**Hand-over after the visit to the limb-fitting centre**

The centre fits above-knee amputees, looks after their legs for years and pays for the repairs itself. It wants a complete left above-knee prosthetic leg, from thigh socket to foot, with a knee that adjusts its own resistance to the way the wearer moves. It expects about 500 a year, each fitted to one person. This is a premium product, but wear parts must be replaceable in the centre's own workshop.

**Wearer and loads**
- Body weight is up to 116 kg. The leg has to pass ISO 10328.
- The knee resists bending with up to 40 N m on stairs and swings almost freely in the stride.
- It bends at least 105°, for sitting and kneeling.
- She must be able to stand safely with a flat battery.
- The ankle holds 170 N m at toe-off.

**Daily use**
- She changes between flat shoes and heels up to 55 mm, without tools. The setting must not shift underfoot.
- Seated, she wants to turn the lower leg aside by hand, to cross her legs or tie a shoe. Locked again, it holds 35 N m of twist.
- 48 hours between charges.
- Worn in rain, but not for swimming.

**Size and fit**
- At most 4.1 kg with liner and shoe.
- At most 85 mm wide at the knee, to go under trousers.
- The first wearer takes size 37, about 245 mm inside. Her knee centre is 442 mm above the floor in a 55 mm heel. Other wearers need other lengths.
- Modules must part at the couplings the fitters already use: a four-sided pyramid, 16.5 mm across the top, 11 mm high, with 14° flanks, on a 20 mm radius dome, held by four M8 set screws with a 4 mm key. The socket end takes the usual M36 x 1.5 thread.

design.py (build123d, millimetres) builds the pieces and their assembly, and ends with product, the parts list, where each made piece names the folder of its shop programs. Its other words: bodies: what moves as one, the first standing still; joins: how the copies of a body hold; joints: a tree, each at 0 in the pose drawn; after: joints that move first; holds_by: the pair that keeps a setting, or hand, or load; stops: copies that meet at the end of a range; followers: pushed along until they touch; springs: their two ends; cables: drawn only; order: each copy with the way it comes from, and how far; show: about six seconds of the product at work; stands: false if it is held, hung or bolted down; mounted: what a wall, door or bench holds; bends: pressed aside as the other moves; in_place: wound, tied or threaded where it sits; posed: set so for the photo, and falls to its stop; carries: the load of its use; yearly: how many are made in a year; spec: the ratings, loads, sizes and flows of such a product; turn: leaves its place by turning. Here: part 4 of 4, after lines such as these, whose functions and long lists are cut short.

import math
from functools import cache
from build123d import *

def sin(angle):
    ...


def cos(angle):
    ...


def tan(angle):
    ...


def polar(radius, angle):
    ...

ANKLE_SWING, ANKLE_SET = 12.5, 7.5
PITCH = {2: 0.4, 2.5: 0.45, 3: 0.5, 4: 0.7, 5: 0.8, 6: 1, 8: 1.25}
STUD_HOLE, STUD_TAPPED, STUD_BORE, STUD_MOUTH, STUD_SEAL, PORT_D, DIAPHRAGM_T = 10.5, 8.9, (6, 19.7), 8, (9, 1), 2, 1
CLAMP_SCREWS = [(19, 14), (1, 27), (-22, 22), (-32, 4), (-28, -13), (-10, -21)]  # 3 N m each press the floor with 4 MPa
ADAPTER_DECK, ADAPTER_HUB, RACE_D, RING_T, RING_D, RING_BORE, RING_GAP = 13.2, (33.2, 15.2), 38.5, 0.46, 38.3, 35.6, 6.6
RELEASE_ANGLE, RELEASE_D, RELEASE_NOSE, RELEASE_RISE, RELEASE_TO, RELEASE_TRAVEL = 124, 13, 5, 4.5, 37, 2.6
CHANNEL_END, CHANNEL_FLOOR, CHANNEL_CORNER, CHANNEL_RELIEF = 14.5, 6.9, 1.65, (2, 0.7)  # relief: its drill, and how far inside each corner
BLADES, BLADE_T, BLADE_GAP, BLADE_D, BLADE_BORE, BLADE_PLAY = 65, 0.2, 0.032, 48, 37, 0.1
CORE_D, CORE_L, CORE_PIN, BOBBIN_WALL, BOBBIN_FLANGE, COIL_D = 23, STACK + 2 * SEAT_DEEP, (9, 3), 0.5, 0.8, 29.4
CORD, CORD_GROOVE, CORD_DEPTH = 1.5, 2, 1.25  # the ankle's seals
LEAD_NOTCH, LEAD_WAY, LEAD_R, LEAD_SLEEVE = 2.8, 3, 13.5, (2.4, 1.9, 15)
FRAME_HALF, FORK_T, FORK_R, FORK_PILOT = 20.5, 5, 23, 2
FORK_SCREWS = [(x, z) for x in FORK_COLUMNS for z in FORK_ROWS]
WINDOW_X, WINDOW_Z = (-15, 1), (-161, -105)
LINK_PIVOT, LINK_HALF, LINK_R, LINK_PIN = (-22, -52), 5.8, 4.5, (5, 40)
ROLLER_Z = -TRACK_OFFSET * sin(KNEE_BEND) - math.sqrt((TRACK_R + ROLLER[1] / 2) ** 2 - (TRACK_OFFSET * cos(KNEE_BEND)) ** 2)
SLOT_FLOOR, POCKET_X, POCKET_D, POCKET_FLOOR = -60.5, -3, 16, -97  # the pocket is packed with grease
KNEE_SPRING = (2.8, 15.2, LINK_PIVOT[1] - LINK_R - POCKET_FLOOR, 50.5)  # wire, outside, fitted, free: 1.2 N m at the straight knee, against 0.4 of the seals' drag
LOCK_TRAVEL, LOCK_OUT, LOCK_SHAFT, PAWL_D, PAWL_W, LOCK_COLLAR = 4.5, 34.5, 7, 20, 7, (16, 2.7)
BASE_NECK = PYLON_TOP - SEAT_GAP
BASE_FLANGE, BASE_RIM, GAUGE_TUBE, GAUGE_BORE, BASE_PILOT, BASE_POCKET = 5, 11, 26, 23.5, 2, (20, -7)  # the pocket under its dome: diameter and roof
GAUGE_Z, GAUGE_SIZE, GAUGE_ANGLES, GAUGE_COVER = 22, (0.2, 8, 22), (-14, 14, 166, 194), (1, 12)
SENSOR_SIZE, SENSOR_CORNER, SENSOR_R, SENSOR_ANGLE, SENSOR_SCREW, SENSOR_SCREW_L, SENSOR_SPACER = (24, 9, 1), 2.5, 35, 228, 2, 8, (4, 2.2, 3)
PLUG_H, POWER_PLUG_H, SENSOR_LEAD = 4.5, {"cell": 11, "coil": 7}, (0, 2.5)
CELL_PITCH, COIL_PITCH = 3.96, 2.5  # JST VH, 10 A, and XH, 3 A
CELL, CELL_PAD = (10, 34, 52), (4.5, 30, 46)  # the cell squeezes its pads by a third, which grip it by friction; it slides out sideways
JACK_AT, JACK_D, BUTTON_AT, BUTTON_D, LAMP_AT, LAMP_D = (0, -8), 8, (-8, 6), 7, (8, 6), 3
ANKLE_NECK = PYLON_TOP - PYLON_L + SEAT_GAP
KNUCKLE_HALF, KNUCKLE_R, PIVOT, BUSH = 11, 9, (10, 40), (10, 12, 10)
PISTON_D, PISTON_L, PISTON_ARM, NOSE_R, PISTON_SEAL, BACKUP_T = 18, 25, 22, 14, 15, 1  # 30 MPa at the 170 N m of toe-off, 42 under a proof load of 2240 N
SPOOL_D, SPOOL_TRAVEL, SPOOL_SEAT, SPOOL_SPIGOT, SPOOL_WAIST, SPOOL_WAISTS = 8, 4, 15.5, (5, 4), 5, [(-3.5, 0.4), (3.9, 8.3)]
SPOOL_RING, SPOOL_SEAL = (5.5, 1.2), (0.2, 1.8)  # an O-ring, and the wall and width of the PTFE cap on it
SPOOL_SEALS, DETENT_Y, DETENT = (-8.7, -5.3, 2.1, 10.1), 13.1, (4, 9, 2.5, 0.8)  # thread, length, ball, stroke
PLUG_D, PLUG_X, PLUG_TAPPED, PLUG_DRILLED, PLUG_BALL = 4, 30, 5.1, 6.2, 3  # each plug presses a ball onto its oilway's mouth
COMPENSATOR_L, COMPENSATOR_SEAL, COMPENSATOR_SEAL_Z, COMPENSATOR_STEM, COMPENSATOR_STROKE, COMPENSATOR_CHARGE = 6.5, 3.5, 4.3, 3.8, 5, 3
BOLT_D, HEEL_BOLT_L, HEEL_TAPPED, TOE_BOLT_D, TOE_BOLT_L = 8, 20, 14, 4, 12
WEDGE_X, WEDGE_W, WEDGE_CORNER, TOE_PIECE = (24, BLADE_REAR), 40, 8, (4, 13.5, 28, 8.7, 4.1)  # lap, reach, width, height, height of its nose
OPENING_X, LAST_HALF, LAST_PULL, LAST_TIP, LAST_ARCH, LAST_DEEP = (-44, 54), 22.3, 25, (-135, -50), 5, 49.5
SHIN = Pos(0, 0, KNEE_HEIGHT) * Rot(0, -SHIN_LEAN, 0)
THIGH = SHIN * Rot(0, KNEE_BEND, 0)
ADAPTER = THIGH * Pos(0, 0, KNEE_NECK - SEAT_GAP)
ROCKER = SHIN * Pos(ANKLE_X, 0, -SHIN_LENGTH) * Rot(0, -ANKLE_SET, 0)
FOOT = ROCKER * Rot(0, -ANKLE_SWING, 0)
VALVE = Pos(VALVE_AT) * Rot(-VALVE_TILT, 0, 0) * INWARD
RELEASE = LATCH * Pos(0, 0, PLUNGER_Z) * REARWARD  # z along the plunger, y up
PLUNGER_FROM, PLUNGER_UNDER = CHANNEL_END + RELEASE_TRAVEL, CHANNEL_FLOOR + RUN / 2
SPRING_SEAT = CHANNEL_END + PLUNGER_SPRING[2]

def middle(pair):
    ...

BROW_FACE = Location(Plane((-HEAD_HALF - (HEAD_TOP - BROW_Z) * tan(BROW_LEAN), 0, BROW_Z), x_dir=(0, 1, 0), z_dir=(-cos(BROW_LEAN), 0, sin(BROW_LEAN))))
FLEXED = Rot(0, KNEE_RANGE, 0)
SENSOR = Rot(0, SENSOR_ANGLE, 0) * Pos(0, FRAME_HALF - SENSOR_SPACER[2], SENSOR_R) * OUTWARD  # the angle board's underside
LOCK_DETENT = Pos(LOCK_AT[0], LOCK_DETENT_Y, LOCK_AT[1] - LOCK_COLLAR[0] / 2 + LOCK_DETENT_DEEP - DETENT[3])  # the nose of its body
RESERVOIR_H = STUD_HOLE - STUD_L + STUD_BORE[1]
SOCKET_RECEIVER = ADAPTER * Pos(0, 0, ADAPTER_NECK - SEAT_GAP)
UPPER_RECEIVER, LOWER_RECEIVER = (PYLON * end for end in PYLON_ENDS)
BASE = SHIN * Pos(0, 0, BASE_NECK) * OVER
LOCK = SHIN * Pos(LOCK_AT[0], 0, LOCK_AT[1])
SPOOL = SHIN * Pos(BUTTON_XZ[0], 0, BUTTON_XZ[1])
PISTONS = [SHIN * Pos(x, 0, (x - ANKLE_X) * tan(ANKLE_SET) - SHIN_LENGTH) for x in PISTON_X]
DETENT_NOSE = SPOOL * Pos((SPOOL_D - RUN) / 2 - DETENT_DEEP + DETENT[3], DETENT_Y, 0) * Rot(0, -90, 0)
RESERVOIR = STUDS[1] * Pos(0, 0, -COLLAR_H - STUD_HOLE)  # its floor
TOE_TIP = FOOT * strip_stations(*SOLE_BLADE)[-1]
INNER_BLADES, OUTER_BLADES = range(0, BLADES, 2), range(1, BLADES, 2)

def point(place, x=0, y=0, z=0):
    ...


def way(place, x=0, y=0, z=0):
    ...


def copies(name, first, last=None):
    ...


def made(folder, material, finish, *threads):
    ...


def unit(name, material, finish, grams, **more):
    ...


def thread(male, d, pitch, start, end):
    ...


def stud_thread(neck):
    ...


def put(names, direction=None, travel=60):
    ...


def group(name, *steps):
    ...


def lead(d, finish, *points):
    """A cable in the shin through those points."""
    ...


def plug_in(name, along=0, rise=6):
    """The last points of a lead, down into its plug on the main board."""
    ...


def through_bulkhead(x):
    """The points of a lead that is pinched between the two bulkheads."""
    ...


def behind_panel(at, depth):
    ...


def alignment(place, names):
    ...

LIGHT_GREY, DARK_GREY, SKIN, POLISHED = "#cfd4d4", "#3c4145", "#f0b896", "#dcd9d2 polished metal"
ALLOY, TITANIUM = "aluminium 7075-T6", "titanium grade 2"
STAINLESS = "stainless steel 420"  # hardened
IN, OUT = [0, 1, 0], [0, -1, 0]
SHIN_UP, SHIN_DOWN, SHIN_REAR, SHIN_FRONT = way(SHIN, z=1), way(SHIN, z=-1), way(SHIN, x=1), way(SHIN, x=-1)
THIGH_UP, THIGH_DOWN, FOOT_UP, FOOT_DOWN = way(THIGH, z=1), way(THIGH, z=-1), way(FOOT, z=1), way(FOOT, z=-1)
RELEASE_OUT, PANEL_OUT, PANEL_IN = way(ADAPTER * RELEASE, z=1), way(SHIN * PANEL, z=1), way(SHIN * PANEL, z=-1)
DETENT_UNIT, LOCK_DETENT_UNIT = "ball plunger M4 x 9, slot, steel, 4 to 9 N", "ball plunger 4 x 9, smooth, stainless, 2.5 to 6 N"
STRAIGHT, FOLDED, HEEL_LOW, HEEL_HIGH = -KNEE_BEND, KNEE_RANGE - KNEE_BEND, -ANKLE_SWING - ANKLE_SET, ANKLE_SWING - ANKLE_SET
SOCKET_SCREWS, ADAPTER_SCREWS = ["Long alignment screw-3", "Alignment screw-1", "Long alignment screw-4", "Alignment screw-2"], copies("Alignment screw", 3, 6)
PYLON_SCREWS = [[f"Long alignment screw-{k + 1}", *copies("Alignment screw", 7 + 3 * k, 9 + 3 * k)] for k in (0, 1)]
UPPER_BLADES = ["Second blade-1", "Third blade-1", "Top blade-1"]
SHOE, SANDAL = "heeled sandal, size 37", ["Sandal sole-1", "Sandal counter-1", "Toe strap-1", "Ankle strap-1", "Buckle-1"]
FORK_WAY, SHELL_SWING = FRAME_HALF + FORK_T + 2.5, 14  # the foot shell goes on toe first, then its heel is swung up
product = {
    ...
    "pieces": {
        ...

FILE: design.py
        "Button nut": unit("panel nut M7 x 0.75, 9 across, 2 thick", "brass C360", "nickel", 0.5, threads=[thread(False, BUTTON_D, 0.75, (0, 0, 0), (0, 0, 2))]),
        "Status lamp": {"bought": "LED 3", "finish": "green plastic"},
        "Pylon tube": made("pylon_tube", STAINLESS, POLISHED),
        "Ankle housing": made("ankle_housing", ALLOY, "#4b5155 anodised", stud_thread(ANKLE_NECK)),
        "Stud seal": {"bought": "ORING {}x{}".format(*STUD_SEAL)},
        "Compensator": made("compensator", ALLOY, "aluminium"),
        "Compensator seal": {"bought": f"ORING {COMPENSATOR_SEAL}x{CORD}"},
        "Compensator spring": made("compensator_spring", "stainless steel 304", "stainless steel"),
        "Plug ball": {"bought": f"BALL {PLUG_BALL}"},
        "Piston": made("piston", STAINLESS, "blackened steel"),
        "Piston seal": {"bought": f"ORING {PISTON_SEAL}x{CORD}"},  # NBR of 90 Shore
        "Backup ring": unit(f"PTFE back-up ring {PISTON_D - 2 * CORD_DEPTH} x {PISTON_D} x {BACKUP_T}, scarf-cut, 40 MPa", "PTFE", "white plastic", 0.14, flexible=True),
        "Spool": made("spool", STAINLESS, "steel"),
        "Spool ring": {"bought": "ORING {}x{}".format(*SPOOL_RING)},
        "Spool seal": unit(f"PTFE cap seal for a bore of {SPOOL_D}, double acting, 35 MPa, 2 N of drag", "PTFE", "dark grey plastic", 0.02, flexible=True),
        "Ankle button": made("ankle_button", ALLOY, "aluminium"),
        "Button bezel": made("button_bezel", ALLOY, "black anodised"),
        "Button guard": made("button_guard", ALLOY, "black anodised"),
        "Detent body": unit(DETENT_UNIT, "mild steel", "blackened steel", 0.67, threads=[thread(True, DETENT[0], PITCH[DETENT[0]], (0, 0, 0), (0, 0, -DETENT[1]))]),
        "Detent ball": unit(DETENT_UNIT, "hardened steel", "hardened steel", 0.064),
        "Pivot bush": unit("wrapped composite bush 10 x 12 x 10", "mild steel S235", "tin", 2.4),
        "Pivot pin": {"bought": "ISO2338 {}x{}".format(*PIVOT), "finish": "blackened steel"},
        "Foot bracket": made("foot_bracket", ALLOY, "#2b2e31 anodised"),
        "Wear pad": made("wear_pad", STAINLESS, "steel"),
        **{f"{name} blade": made(f"{name.lower()}_blade", "stainless spring steel 301", "black paint") for name in ("Top", "Third", "Second", "Main", "Sole")},
        "Blade pad": made("blade_pad", "PET", "white plastic"),
        "Heel bolt": {"bought": f"ISO7380 M{BOLT_D}x{HEEL_BOLT_L}", "finish": "stainless steel"},
        "Toe bolt": {"bought": f"ISO10642 M{TOE_BOLT_D}x{TOE_BOLT_L}", "finish": "stainless steel"},  # class A4-80, with threadlocker at 2.8 N m; the paint is masked under the joint
        "Toe nut": {"bought": f"ISO4032 M{TOE_BOLT_D}", "finish": "stainless steel"},  # class A4-80
        "Heel wedge": made("heel_wedge", "rubber", "dark grey rubber"),
        "Toe piece": made("toe_piece", "rubber", "dark grey rubber"),
        "Foot shell": made("foot_shell", "foam", f"{SKIN} plastic"),
        "Sandal sole": unit(SHOE, "ABS", "#141414 felt", 160, prop=True),
        "Sandal counter": unit(SHOE, "leather", "#141414 felt", 18, prop=True),
        "Toe strap": unit(SHOE, "leather", "#141414 felt", 8, prop=True),
        "Ankle strap": unit(SHOE, "leather", "#141414 felt", 5, prop=True),
        "Buckle": unit(SHOE, "brass C260", "brass", 3, prop=True),
    },
    "bodies": {
        "socket": ["Socket-1", "Liner-1", "Air valve-1", "Socket anchor-1", "Clamp plate-1", *copies("Clamp screw", len(CLAMP_SCREWS)), "Lock ring-1", "Socket receiver-1",
                   *SOCKET_SCREWS, "Adapter rotor-1", "Upper bearing ring-1"],
        "thigh": ["Adapter body-1", *ADAPTER_SCREWS, "Lower bearing ring-1", "Adapter cap-1", "Plunger spring-1", "Brake housing-1", "Pyramid-1", "Diaphragm-1", "Plug-1",
                  *copies("Pyramid dowel", 4), *copies("Brake seal", 2), "Magnetic scale-1", *copies("Flexion strip", 2), "Brow strip-1",
                  *copies("Outer blade", len(OUTER_BLADES)), *copies("Bearing outer ring", 2)],
        "release": ["Plunger-1", "Release-1"],
        "shin": ["Frame-1", "Outer fork-1", "Inner fork-1", *copies("Fork screw", 2 * len(FORK_SCREWS)), "Tie bolt-1", "Tie nut-1", *copies("Fork dowel", 4), *copies("Side plate", 2),
                 *copies("Inner blade", len(INNER_BLADES)), "Inner spline-1", "Core-1", "Bobbin-1", "Coil-1", "Lead sleeve-1", *copies("Spline seal", 2), *copies("Bearing inner ring", 2),
                 *copies("Bearing balls", 2), "Cross strip-1", "Extension bumper-1", "Lock detent body-1", "Link pin-1", "Extension spring-1", *copies("Side fitting", 2), "Sensing base-1",
                 *copies("Base screw", 4), *copies("Strain gauge", 4), "Cell-1", *copies("Cell pad", 2), "Main board-1", *copies("Board spacer", 4), *copies("Board screw", 4),
                 "Angle board-1", *copies("Sensor spacer", 2), *copies("Sensor screw", 2), "Outer shell-1", "Inner shell-1", *copies("Shell insert", 2), *copies("Shell screw", 2),
                 "Kneeling pad-1", "Rear panel-1", "Charging socket-1", "Socket nut-1", "Port cap-1", "Power button-1", "Button nut-1", "Status lamp-1", *copies("Bulkhead", 2),
                 "Pylon tube-1", *PYLON_SCREWS[0], *PYLON_SCREWS[1], "Ankle housing-1", "Pyramid-2", *copies("Plug", 2, 3), "Button bezel-1", "Button guard-1", "Detent body-1",
                 *copies("Pivot bush", 2), *copies("Pyramid dowel", 5, 8), *copies("Plug ball", 2), "Stud seal-1", "Compensator spring-1", *copies("Frame dowel", 4),
                 "Kneeling plate-1", *copies("Plate screw", 2), "Gauge cover-1"],
        "link": ["Spring link-1", "Roller pin-1", "Roller inner ring-1"],
        "roller": ["Roller outer ring-1"],
        "lock": ["Lock pin-1"],
        "lock detent": ["Lock detent ball-1"],
        "front piston": ["Piston-1", "Piston seal-1", "Backup ring-1"],
        "rear piston": ["Piston-2", "Piston seal-2", "Backup ring-2"],
        "compensator": ["Compensator-1", "Compensator seal-1"],
        "spool": ["Spool-1", *copies("Spool ring", 4), *copies("Spool seal", 4), *copies("Ankle button", 2)],
        "detent": ["Detent ball-1"],
        "foot": ["Foot bracket-1", "Pivot pin-1", *copies("Wear pad", 2), *UPPER_BLADES, *copies("Blade pad", 3), "Main blade-1", "Sole blade-1",
                 *copies("Heel bolt", 2), *copies("Toe bolt", 2), *copies("Toe nut", 2), "Heel wedge-1", "Toe piece-1", "Foot shell-1", *SANDAL],
    },
    # Screws, nuts and studs are set in threadlocker, but for those of the socket, the shell and its panel, whose plastic it would crack.
    "joins": [
        *[[name, "Socket-1", "glue"] for name in ("Socket anchor-1", "Clamp plate-1")],  # a bed of epoxy fills the seam and seals the suction; the clamp screws carry the load
        ["Air valve-1", "Socket-1", "glue"],
        ["Liner-1", "Socket-1", "press"],  # it is rolled onto the limb; its ribs and the suction keep it in the socket
        ["Release-1", "Plunger-1", "glue"], ["Lower bearing ring-1", "Adapter body-1", "glue"],
        *[[name, "Brake housing-1", "press"] for name in copies("Brake seal", 2)], *[[f"Fork dowel-{k + 1}", f"Side plate-{k // 2 + 1}", "press"] for k in range(4)],
        ["Lead sleeve-1", "Side plate-2", "glue"], ["Magnetic scale-1", "Brake housing-1", "glue"], ["Brow strip-1", "Brake housing-1", "glue"],
        *[[name, "Brake housing-1", "glue"] for name in copies("Flexion strip", 2)],
        *[[f"Bearing outer ring-{k}", "Brake housing-1", "press"] for k in (1, 2)], *[[f"Bearing inner ring-{k}", f"Side plate-{k}", "press"] for k in (1, 2)],
        *[[name, "Frame-1", "glue"] for name in ["Cross strip-1", "Extension bumper-1", "Lock detent body-1", *copies("Cell pad", 2)]],
        ["Plug-1", "Brake housing-1", "glue"],  # thread sealant
        *[[name, "Frame-1", "press"] for name in copies("Frame dowel", 4)],
        ["Link pin-1", "Frame-1", "press"], ["Roller pin-1", "Spring link-1", "press"], ["Roller pin-1", "Roller inner ring-1", "press"],
        *[[name, "Sensing base-1", "glue"] for name in [*copies("Strain gauge", 4), "Gauge cover-1"]],
        *[[name, "Outer shell-1", "press"] for name in copies("Shell insert", 2)],  # they are melted in
        ["Bulkhead-1", "Outer shell-1", "glue"], ["Bulkhead-2", "Inner shell-1", "glue"],
        ["Inner shell-1", "Outer shell-1", "glue"],  # a bead of silicone seals the seam; it is cut and laid anew at a service
        *[["Kneeling pad-1", f"{half} shell-1", "glue"] for half in ("Outer", "Inner")],  # with tape that peels off
        ["Status lamp-1", "Rear panel-1", "glue"], ["Port cap-1", "Charging socket-1", "press"],
        *[[name, "Brake housing-1", "press"] for name in copies("Pyramid dowel", 4)], *[[name, "Ankle housing-1", "press"] for name in copies("Pyramid dowel", 5, 8)],
        *[[name, "Ankle housing-1", "glue"] for name in ("Button bezel-1", "Button guard-1")], *[[name, "Ankle housing-1", "press"] for name in copies("Pivot bush", 2)],
        *[[name, "Spool-1", "glue"] for name in copies("Ankle button", 2)],
        ["Pivot pin-1", "Foot bracket-1", "press"], *[[name, "Foot bracket-1", "glue"] for name in copies("Wear pad", 2)],
        *[[pad, name, "glue"] for pad, name in zip(copies("Blade pad", 3), UPPER_BLADES)],
        ["Heel wedge-1", "Sole blade-1", "glue"], ["Toe piece-1", "Sole blade-1", "glue"], ["Foot shell-1", "Sole blade-1", "snap"],
    ],
    # Each of the four pyramids can be tilted 7 degrees any way by its set screws at the fitting; they stand fixed in the middle here
    "joints": [
        {"name": "turn", "type": "hinge", "on": "socket", "moves": "thigh", "at": point(ADAPTER, z=ADAPTER_DECK), "axis": THIGH_UP, "after": {"release": RELEASE_TRAVEL},
         "holds_by": ["Plunger-1", "Adapter rotor-1"]},
        {"name": "release", "type": "slide", "on": "thigh", "moves": "release", "at": point(ADAPTER * RELEASE, z=PLUNGER_FROM), "axis": [-v for v in RELEASE_OUT], "range": [0, RELEASE_TRAVEL]},
        # The wearer swings the knee, and the brake holds it while the coil has current
        {"name": "knee", "type": "hinge", "on": "thigh", "moves": "shin", "at": point(SHIN), "axis": OUT, "range": [STRAIGHT, FOLDED], "holds_by": "load", "posed": True},
        {"name": "assist", "type": "hinge", "on": "shin", "moves": "link", "at": point(SHIN, LINK_PIVOT[0], 0, LINK_PIVOT[1]), "axis": IN, "range": [-10, 7]},
        {"name": "roller", "type": "hinge", "on": "link", "moves": "roller", "at": point(SHIN, z=ROLLER_Z), "axis": IN},
        {"name": "knee lock", "type": "slide", "on": "shin", "moves": "lock", "at": point(LOCK), "axis": IN, "range": [0, LOCK_TRAVEL], "after": {"knee": STRAIGHT},
         "holds_by": ["Lock detent ball-1", "Lock pin-1"]},
        {"name": "lock detent", "type": "slide", "on": "shin", "moves": "lock detent", "at": point(SHIN * LOCK_DETENT), "axis": SHIN_DOWN, "range": [0, DETENT[3]]},
        # The wearer's weight sets the ankle while the spool is open; then the oil shut in behind the pistons holds it
        {"name": "ankle", "type": "hinge", "on": "shin", "moves": "foot", "at": point(ROCKER), "axis": OUT, "range": [HEEL_LOW, HEEL_HIGH], "after": {"ankle button": SPOOL_TRAVEL},
         "holds_by": "load"},
        *[{"name": name, "type": "slide", "on": "shin", "moves": name, "at": point(place), "axis": SHIN_UP,
           "range": sorted(round(side * PISTON_ARM * (tan(swing) - tan(ANKLE_SET)), 2) for swing in (-ANKLE_SWING, ANKLE_SWING))}
          for name, place, side in zip(("front piston", "rear piston"), PISTONS, (-1, 1))],
        {"name": "compensator", "type": "slide", "on": "shin", "moves": "compensator", "at": point(RESERVOIR, z=COMPENSATOR_CHARGE), "axis": SHIN_UP,
         "range": [-COMPENSATOR_CHARGE, COMPENSATOR_STROKE - COMPENSATOR_CHARGE], "holds_by": "load"},
        {"name": "ankle button", "type": "slide", "on": "shin", "moves": "spool", "at": point(SPOOL), "axis": OUT, "range": [0, SPOOL_TRAVEL], "holds_by": ["Detent ball-1", "Spool-1"]},
        {"name": "detent", "type": "slide", "on": "shin", "moves": "detent", "at": point(DETENT_NOSE), "axis": SHIN_REAR, "range": [0, DETENT[3]]},
    ],
    "stops": [
        {"joint": "knee", "at": STRAIGHT, "between": ["Brake housing-1", "Frame-1"]},
        {"joint": "knee", "at": FOLDED, "between": ["Flexion strip-1", "Cross strip-1"]},
        {"joint": "release", "at": 0, "between": ["Plunger-1", "Adapter rotor-1"]},
        {"joint": "release", "at": RELEASE_TRAVEL, "between": ["Plunger-1", "Adapter body-1"]},
        {"joint": "knee lock", "at": 0, "between": ["Lock pin-1", "Outer fork-1"]},
        {"joint": "knee lock", "at": LOCK_TRAVEL, "between": ["Lock pin-1", "Inner fork-1"]},
        {"joint": "ankle", "at": HEEL_LOW, "between": ["Wear pad-1", "Piston-1"]},
        {"joint": "ankle", "at": HEEL_HIGH, "between": ["Wear pad-2", "Piston-2"]},
        {"joint": "compensator", "at": -COMPENSATOR_CHARGE, "between": ["Compensator-1", "Ankle housing-1"]},
        {"joint": "compensator", "at": COMPENSATOR_STROKE - COMPENSATOR_CHARGE, "between": ["Compensator-1", "Pyramid-2"]},
        {"joint": "ankle button", "at": 0, "between": ["Ankle button-1", "Ankle housing-1"]},
        {"joint": "ankle button", "at": SPOOL_TRAVEL, "between": ["Ankle button-2", "Ankle housing-1"]},
    ],
    "followers": [
        {"joint": "assist", "between": ["Roller outer ring-1", "Brake housing-1"], "toward": -1},
        {"joint": "lock detent", "between": ["Lock detent ball-1", "Lock pin-1"], "toward": -1},
        {"joint": "front piston", "between": ["Piston-1", "Wear pad-1"], "toward": -1},
        {"joint": "rear piston", "between": ["Piston-2", "Wear pad-2"], "toward": -1},
        {"joint": "detent", "between": ["Detent ball-1", "Spool-1"], "toward": -1},
    ],
    "springs": [
        {"copy": "Extension spring-1", "from": ["shin", point(SHIN, POCKET_X, 0, POCKET_FLOOR)], "to": ["link", point(SHIN, POCKET_X, 0, POCKET_FLOOR + KNEE_SPRING[2])]},
        {"copy": "Plunger spring-1", "from": ["thigh", point(ADAPTER * RELEASE, z=CHANNEL_END)], "to": ["release", point(ADAPTER * RELEASE, z=SPRING_SEAT)]},
        {"copy": "Compensator spring-1", "from": ["shin", point(RESERVOIR, z=RESERVOIR_H)], "to": ["compensator", point(RESERVOIR, z=COMPENSATOR_CHARGE + COMPENSATOR_L)]},
    ],
    "bends": [["Ankle strap-1", "Ankle housing-1"], ["Extension bumper-1", "Brake housing-1"]],
    # Rails: the cell, 3.7 V, 2 Ah, through a 3 A fuse to the coil's bridge and a 0.5 A fuse to charger and regulator; 3.3 V, 15 mA;
    # 5 V, 0.3 A from the charging socket, through a fuse and a suppressor diode, to the charger.
    # Switched off by its button, the processor cuts the gauges' rail and sleeps; 0.4 mA remain.
    # Coil, 0.82 ohm, 2.7 A peak, which 3.4 V drive even when it is hot: the main board's bridge and shunt, by the two leads down the inner fork.
    # In 48 hours the boards take 0.72 Ah, 12000 strides (0.3 s at 1 A in the coil) 0.21 Ah, and 20 minutes at full torque 0.52 Ah.
    # Angle board: 3.3 V and I2C, by its soldered lead down the front; the scale's sine field turns steadily, once in 135 degrees, so the angle is known from switching on.
    # Its two Hall chips are read as a difference, which cancels the brake's stray field of 6 mT: that is the same all round the axis.
    # Both boards are varnished. Cell, plugs and gauges lie under the bulkheads; above them, the panel's tags are sleeved with glue-lined shrink tube.
    # Gauges: a front and a rear half bridge, each with one grid along the shin and one across, into two amplifiers. Each gauge's pair of wires is one lead here
    # Button, lamp and charging socket: the rear panel's leads.
    # There is no motor and no stop button: without current the knee swings free. No lead crosses a joint.
    "cables": [
        *[lead(0.8, colour, *[(-LEAD_R, y, k * 0.42) for y in (CORE_L / 2 - 1, FRAME_HALF + FORK_T, FORK_WAY)], (-11 + k * 0.5, FORK_WAY + 3, k * 0.4 - 4), (-7 + k, FORK_WAY + 1.5, -12),
               (1 + k, FORK_WAY, -26), (3 + k, FORK_WAY, -50), (9 + k, FORK_WAY, -67), (13 + k / 2, 18, -77), *through_bulkhead(12.5 + k / 2), (22, 13 + k, -108),
               *plug_in("coil", COIL_PITCH / 2 * k, 4))
          for k, colour in ((1, "red rubber"), (-1, "black rubber"))],
        lead(2, "grey rubber", *[point(SENSOR, *SENSOR_LEAD, SENSOR_SIZE[2] + z) for z in (0, 2)], (-28.5, 10, -34), (-29.5, 14.5, -48), (-32.5, 12, -62), (-32, 0, -76),
             *through_bulkhead(-31), (-30, 10, -105), (-24, 21, -114), (0, 23, -114), (15, 21, -110), *plug_in("angle")),
        *[lead(1.1, colour, *[(middle(WINDOW_X) + 1.5 * k, -CELL[1] / 2 - y, WINDOW_Z[1] - 9) for y in (0, 3)], (0, -23, -115 - 1.5 * k), (16, -23, -120 - 2 * k),
               *plug_in("cell", -CELL_PITCH * k, 4))
          for k, colour in ((1, "red rubber"), (0, "yellow rubber"), (-1, "black rubber"))],
        *[lead(1, "grey rubber", *[(*polar(GAUGE_TUBE / 2 + r, angle), BASE_NECK + GAUGE_Z) for r in (GAUGE_SIZE[0], 3)],
               *([(-13, math.copysign(15, sin(angle)), -187), (10, math.copysign(19, sin(angle)), -187)] if cos(angle) < 0 else []),
               (25.5, 1.5 * k, -181), (26, 1.5 * k, -166), *plug_in("gauges", 1.5 * k))
          for angle, k in zip(GAUGE_ANGLES, (-0.5, 0.5, 1.5, -1.5))],
        *[lead(0.8, colour, *behind_panel((x + 1.1 * k, y), depth), (13 + n, x / 2 + k / 2, -80), *through_bulkhead(18 + 2 * n + k / 2),
               *plug_in("panel", 1.25 * (2 * n + k / 2), 3))
          for (x, y), depth, n in ((BUTTON_AT, 8, -1), (JACK_AT, 13, 0), (LAMP_AT, 7, 1)) for k, colour in ((1, "red rubber"), (-1, "black rubber"))],
    ],
    "order": [
        group("brake",
              *[group(f"plate {k}", put(f"Side plate-{k}"), put(copies("Fork dowel", 2 * k - 1, 2 * k), side, 20)) for k, side in ((1, OUT), (2, IN))],
              group("coil", put("Bobbin-1"), {"put": ["Coil-1"], "in_place": "wound"}),
              put("@plate 1"), put("Core-1", IN), put("Spline seal-1", IN), put("@coil", IN), put("Inner spline-1", IN), put("Brake housing-1", IN),
              *[put(f"{'Outer' if k % 2 else 'Inner'} blade-{k // 2 + 1}", IN, 35) for k in range(BLADES)],
              put("Spline seal-2", IN), put("@plate 2", IN), put("Lead sleeve-1", IN, 20), put("Brake seal-1", OUT, 20), put("Brake seal-2", IN, 20),
              *[put([f"Bearing {part}-{k}" for part in ("outer ring", "inner ring", "balls")], side, 20) for k, side in ((1, OUT), (2, IN))],
              put("Diaphragm-1", THIGH_UP), put("Pyramid-1", THIGH_UP), put(copies("Pyramid dowel", 4), THIGH_UP, 25), put("Magnetic scale-1", IN, 20),
              put(copies("Flexion strip", 2), way(THIGH, x=1), 20), put("Brow strip-1", way(THIGH * BROW_FACE, z=1), 20)),
        group("link", put("Spring link-1"), put(["Roller inner ring-1", "Roller outer ring-1"], SHIN_UP, 20), put("Roller pin-1", IN, 20)),
        group("base", put("Sensing base-1"), *[put(name, way(BASE, *polar(1, angle)), 20) for name, angle in zip(copies("Strain gauge", 4), GAUGE_ANGLES)],
              {"put": ["Gauge cover-1"], "in_place": "poured"}),
        group("inner fork", put("Inner fork-1"), put(copies("Sensor spacer", 2), OUT, 20), put("Angle board-1", OUT, 20), put(copies("Sensor screw", 2), OUT, 20)),
        group("outer shell", put("Outer shell-1"), put(copies("Shell insert", 2), IN, 30), put("Bulkhead-1", IN, 40)),
        group("inner shell", put("Inner shell-1"), put("Bulkhead-2", OUT, 40)),
        group("panel", put("Rear panel-1"), put("Charging socket-1", PANEL_OUT, 20), put("Socket nut-1", PANEL_IN, 20), put("Power button-1", PANEL_OUT, 20),
              put("Button nut-1", PANEL_IN, 20), put("Status lamp-1", PANEL_IN, 20)),
        put("Frame-1"), put(copies("Frame dowel", 2), OUT, 20), put(copies("Frame dowel", 3, 4), IN, 20), put("Extension spring-1", SHIN_UP), put("@link", SHIN_UP), put("Link pin-1", IN),
        put("Extension bumper-1", SHIN_FRONT, 10), put("Cross strip-1", way(SHIN * FLEXED, x=-1), 10), put(["Lock detent body-1", "Lock detent ball-1"], SHIN_UP, 30),
        put("@base", SHIN_DOWN), put(copies("Base screw", 4), SHIN_DOWN, 40),
        put(copies("Board spacer", 4), SHIN_REAR, 20), put("Main board-1", SHIN_REAR, 20), put(copies("Board screw", 4), SHIN_REAR, 20),
        put(copies("Cell pad", 2), OUT), put("Cell-1", OUT),
        put("Lock pin-1", SHIN_UP, 30), put("@brake", SHIN_UP), put("@inner fork", IN), put(copies("Fork screw", 5, 8), IN, 20), put("Outer fork-1", OUT), put(copies("Fork screw", 4), OUT, 20),
        put("Tie bolt-1", OUT, 70), put("Tie nut-1", IN, 20), put("Plug-1", way(THIGH, x=-1), 20),  # the brake is filled under vacuum before its plug goes in
        put("Kneeling plate-1", SHIN_FRONT, 30), put(copies("Plate screw", 2), SHIN_FRONT, 20),

        put("@outer shell", OUT), put("@panel", IN), put("@inner shell", IN), put(copies("Shell screw", 2), IN, 70), put("Side fitting-1", OUT, 30), put("Side fitting-2", IN, 30),
        put("Kneeling pad-1", SHIN_FRONT, 30), put("Port cap-1", PANEL_OUT, 20),
        group("ankle",
              *[group(f"piston {k}", put(f"Piston-{k}"), put(f"Backup ring-{k}", SHIN_UP, 20), put(f"Piston seal-{k}", SHIN_UP, 20)) for k in (1, 2)],
              group("spool", put("Spool-1"), *[put(f"Spool {name}-{k}", side, 30) for k, side in ((2, OUT), (1, OUT), (3, IN), (4, IN)) for name in ("ring", "seal")]),
              group("foot", put("Foot bracket-1"), put(copies("Wear pad", 2), way(ROCKER, z=1), 30),
                    *[put(name, FOOT_DOWN, 30) for k in (2, 1, 0) for name in (UPPER_BLADES[k], f"Blade pad-{k + 1}")],
                    put("Main blade-1", FOOT_DOWN, 30), put(copies("Heel bolt", 2), FOOT_DOWN, 30),
                    group("sole", put("Sole blade-1"), put("Heel wedge-1", FOOT_UP, 30), put("Toe piece-1", way(TOE_TIP, z=1), 20)),
                    put("@sole", FOOT_DOWN, 40), put(copies("Toe bolt", 2), FOOT_DOWN, 20), put(copies("Toe nut", 2), FOOT_UP, 20)),
              group("reservoir", group("compensator", put("Compensator-1"), put("Compensator seal-1", SHIN_UP, 20)),
                    put("Pyramid-2"), put("Compensator spring-1", SHIN_DOWN, 30), put("@compensator", SHIN_DOWN, 30)),
              put("Ankle housing-1"), put("Stud seal-1", SHIN_UP, 20), put("@reservoir", SHIN_UP, 30), put(copies("Pyramid dowel", 5, 8), SHIN_UP, 25),
              put("Pivot bush-1", OUT, 30), put("Pivot bush-2", IN, 30), put("Button bezel-1", OUT, 20), put("Button guard-1", IN, 20),
              put("@spool", OUT), put("Ankle button-1", OUT, 20), put("Ankle button-2", IN, 20), put(["Detent body-1", "Detent ball-1"], SHIN_REAR, 50),
              put("@piston 1", SHIN_DOWN, 40), put("@piston 2", SHIN_DOWN, 40), put("@foot", SHIN_DOWN), put("Pivot pin-1", OUT),
              # With the spool open, a fill head in the plugs' holes draws a vacuum and then charges the oil to 4.5 bar. Locking the spool traps that charge in the reservoir.
              put(copies("Plug ball", 2), SHIN_REAR, 30), put(copies("Plug", 2, 3), SHIN_REAR, 30),
              {**put("Foot shell-1", way(FOOT, -cos(LAST_PULL - SHELL_SWING), 0, -sin(LAST_PULL - SHELL_SWING)), 200),
               "turn": {"at": point(TOE_TIP, -TOE_PIECE[1], 0, TOE_PIECE[4]), "axis": IN, "angle": SHELL_SWING}}),
        put("Pylon tube-1", SHIN_DOWN, 30), *alignment(UPPER_RECEIVER, PYLON_SCREWS[0]), put("@ankle", SHIN_DOWN, 30), *alignment(LOWER_RECEIVER, PYLON_SCREWS[1]),
        group("adapter", put("Adapter body-1"), put("Plunger spring-1", RELEASE_OUT, 30), group("plunger", put("Plunger-1"), put("Release-1", RELEASE_OUT, 20)),
              put("@plunger", RELEASE_OUT, 30), put("Lower bearing ring-1", THIGH_UP, 20), put("Adapter rotor-1", THIGH_UP, 30),
              put("Upper bearing ring-1", THIGH_UP, 20), put("Adapter cap-1", THIGH_UP, 30)),
        put("@adapter", THIGH_UP, 30), *alignment(ADAPTER, ADAPTER_SCREWS),
        group("socket", put("Socket anchor-1"), put("Socket-1", THIGH_UP, 30), put("Clamp plate-1", THIGH_UP, 300), put(copies("Clamp screw", len(CLAMP_SCREWS)), THIGH_UP, 300),
              put("Air valve-1", way(THIGH * VALVE, z=1), 20),
              group("receiver", put("Socket receiver-1"), put("Lock ring-1", THIGH_UP, 30)), put("@receiver", THIGH_DOWN, 30), put("Liner-1", THIGH_UP, 300)),
        put("@socket", THIGH_UP, 30), *alignment(SOCKET_RECEIVER, SOCKET_SCREWS),
        put(SANDAL[0], [0, 0, -1], 80), {"put": SANDAL[1:4], "in_place": "tied"}, put(SANDAL[4], OUT, 20),  # the sandal is slipped on whole and buckled
    ],
    "show": [
        {"move": {"knee": 28}, "seconds": 0.5}, {"move": {"knee": STRAIGHT}, "seconds": 0.6},  # a stride
        {"move": {"knee lock": LOCK_TRAVEL}, "seconds": 0.3}, {"move": {"knee lock": 0}, "seconds": 0.3},  # standing
        {"move": {"ankle button": SPOOL_TRAVEL}, "seconds": 0.3}, {"move": {"ankle": HEEL_LOW}, "seconds": 0.6}, {"move": {"ankle": 0}, "seconds": 0.6},  # heel height
        {"move": {"ankle button": 0}, "seconds": 0.2},
        {"move": {"knee": FOLDED, "release": RELEASE_TRAVEL}, "seconds": 0.9}, {"move": {"turn": 70}, "seconds": 0.7}, {"move": {"turn": 0}, "seconds": 0.7},  # sitting cross-legged
        {"move": {"knee": 0, "release": 0}, "seconds": 0.7},
    ],
    "stands": False,
    "mounted": ["Socket-1"],  # worn on the thigh
    "carries": [{"on": ["Sole blade-1"], "newtons": 1140, "way": SHIN_UP}],  # a wearer of 116 kg
    "spec": {"grams": 4100, "volts": 3.7, "run_hours": 48,
             "loads": [{"joint": "turn", "newton_metres": 35}, {"joint": "knee", "newton_metres": 40}, {"joint": "ankle", "newton_metres": 170}]},  # 1.2 body weights at the toe
}
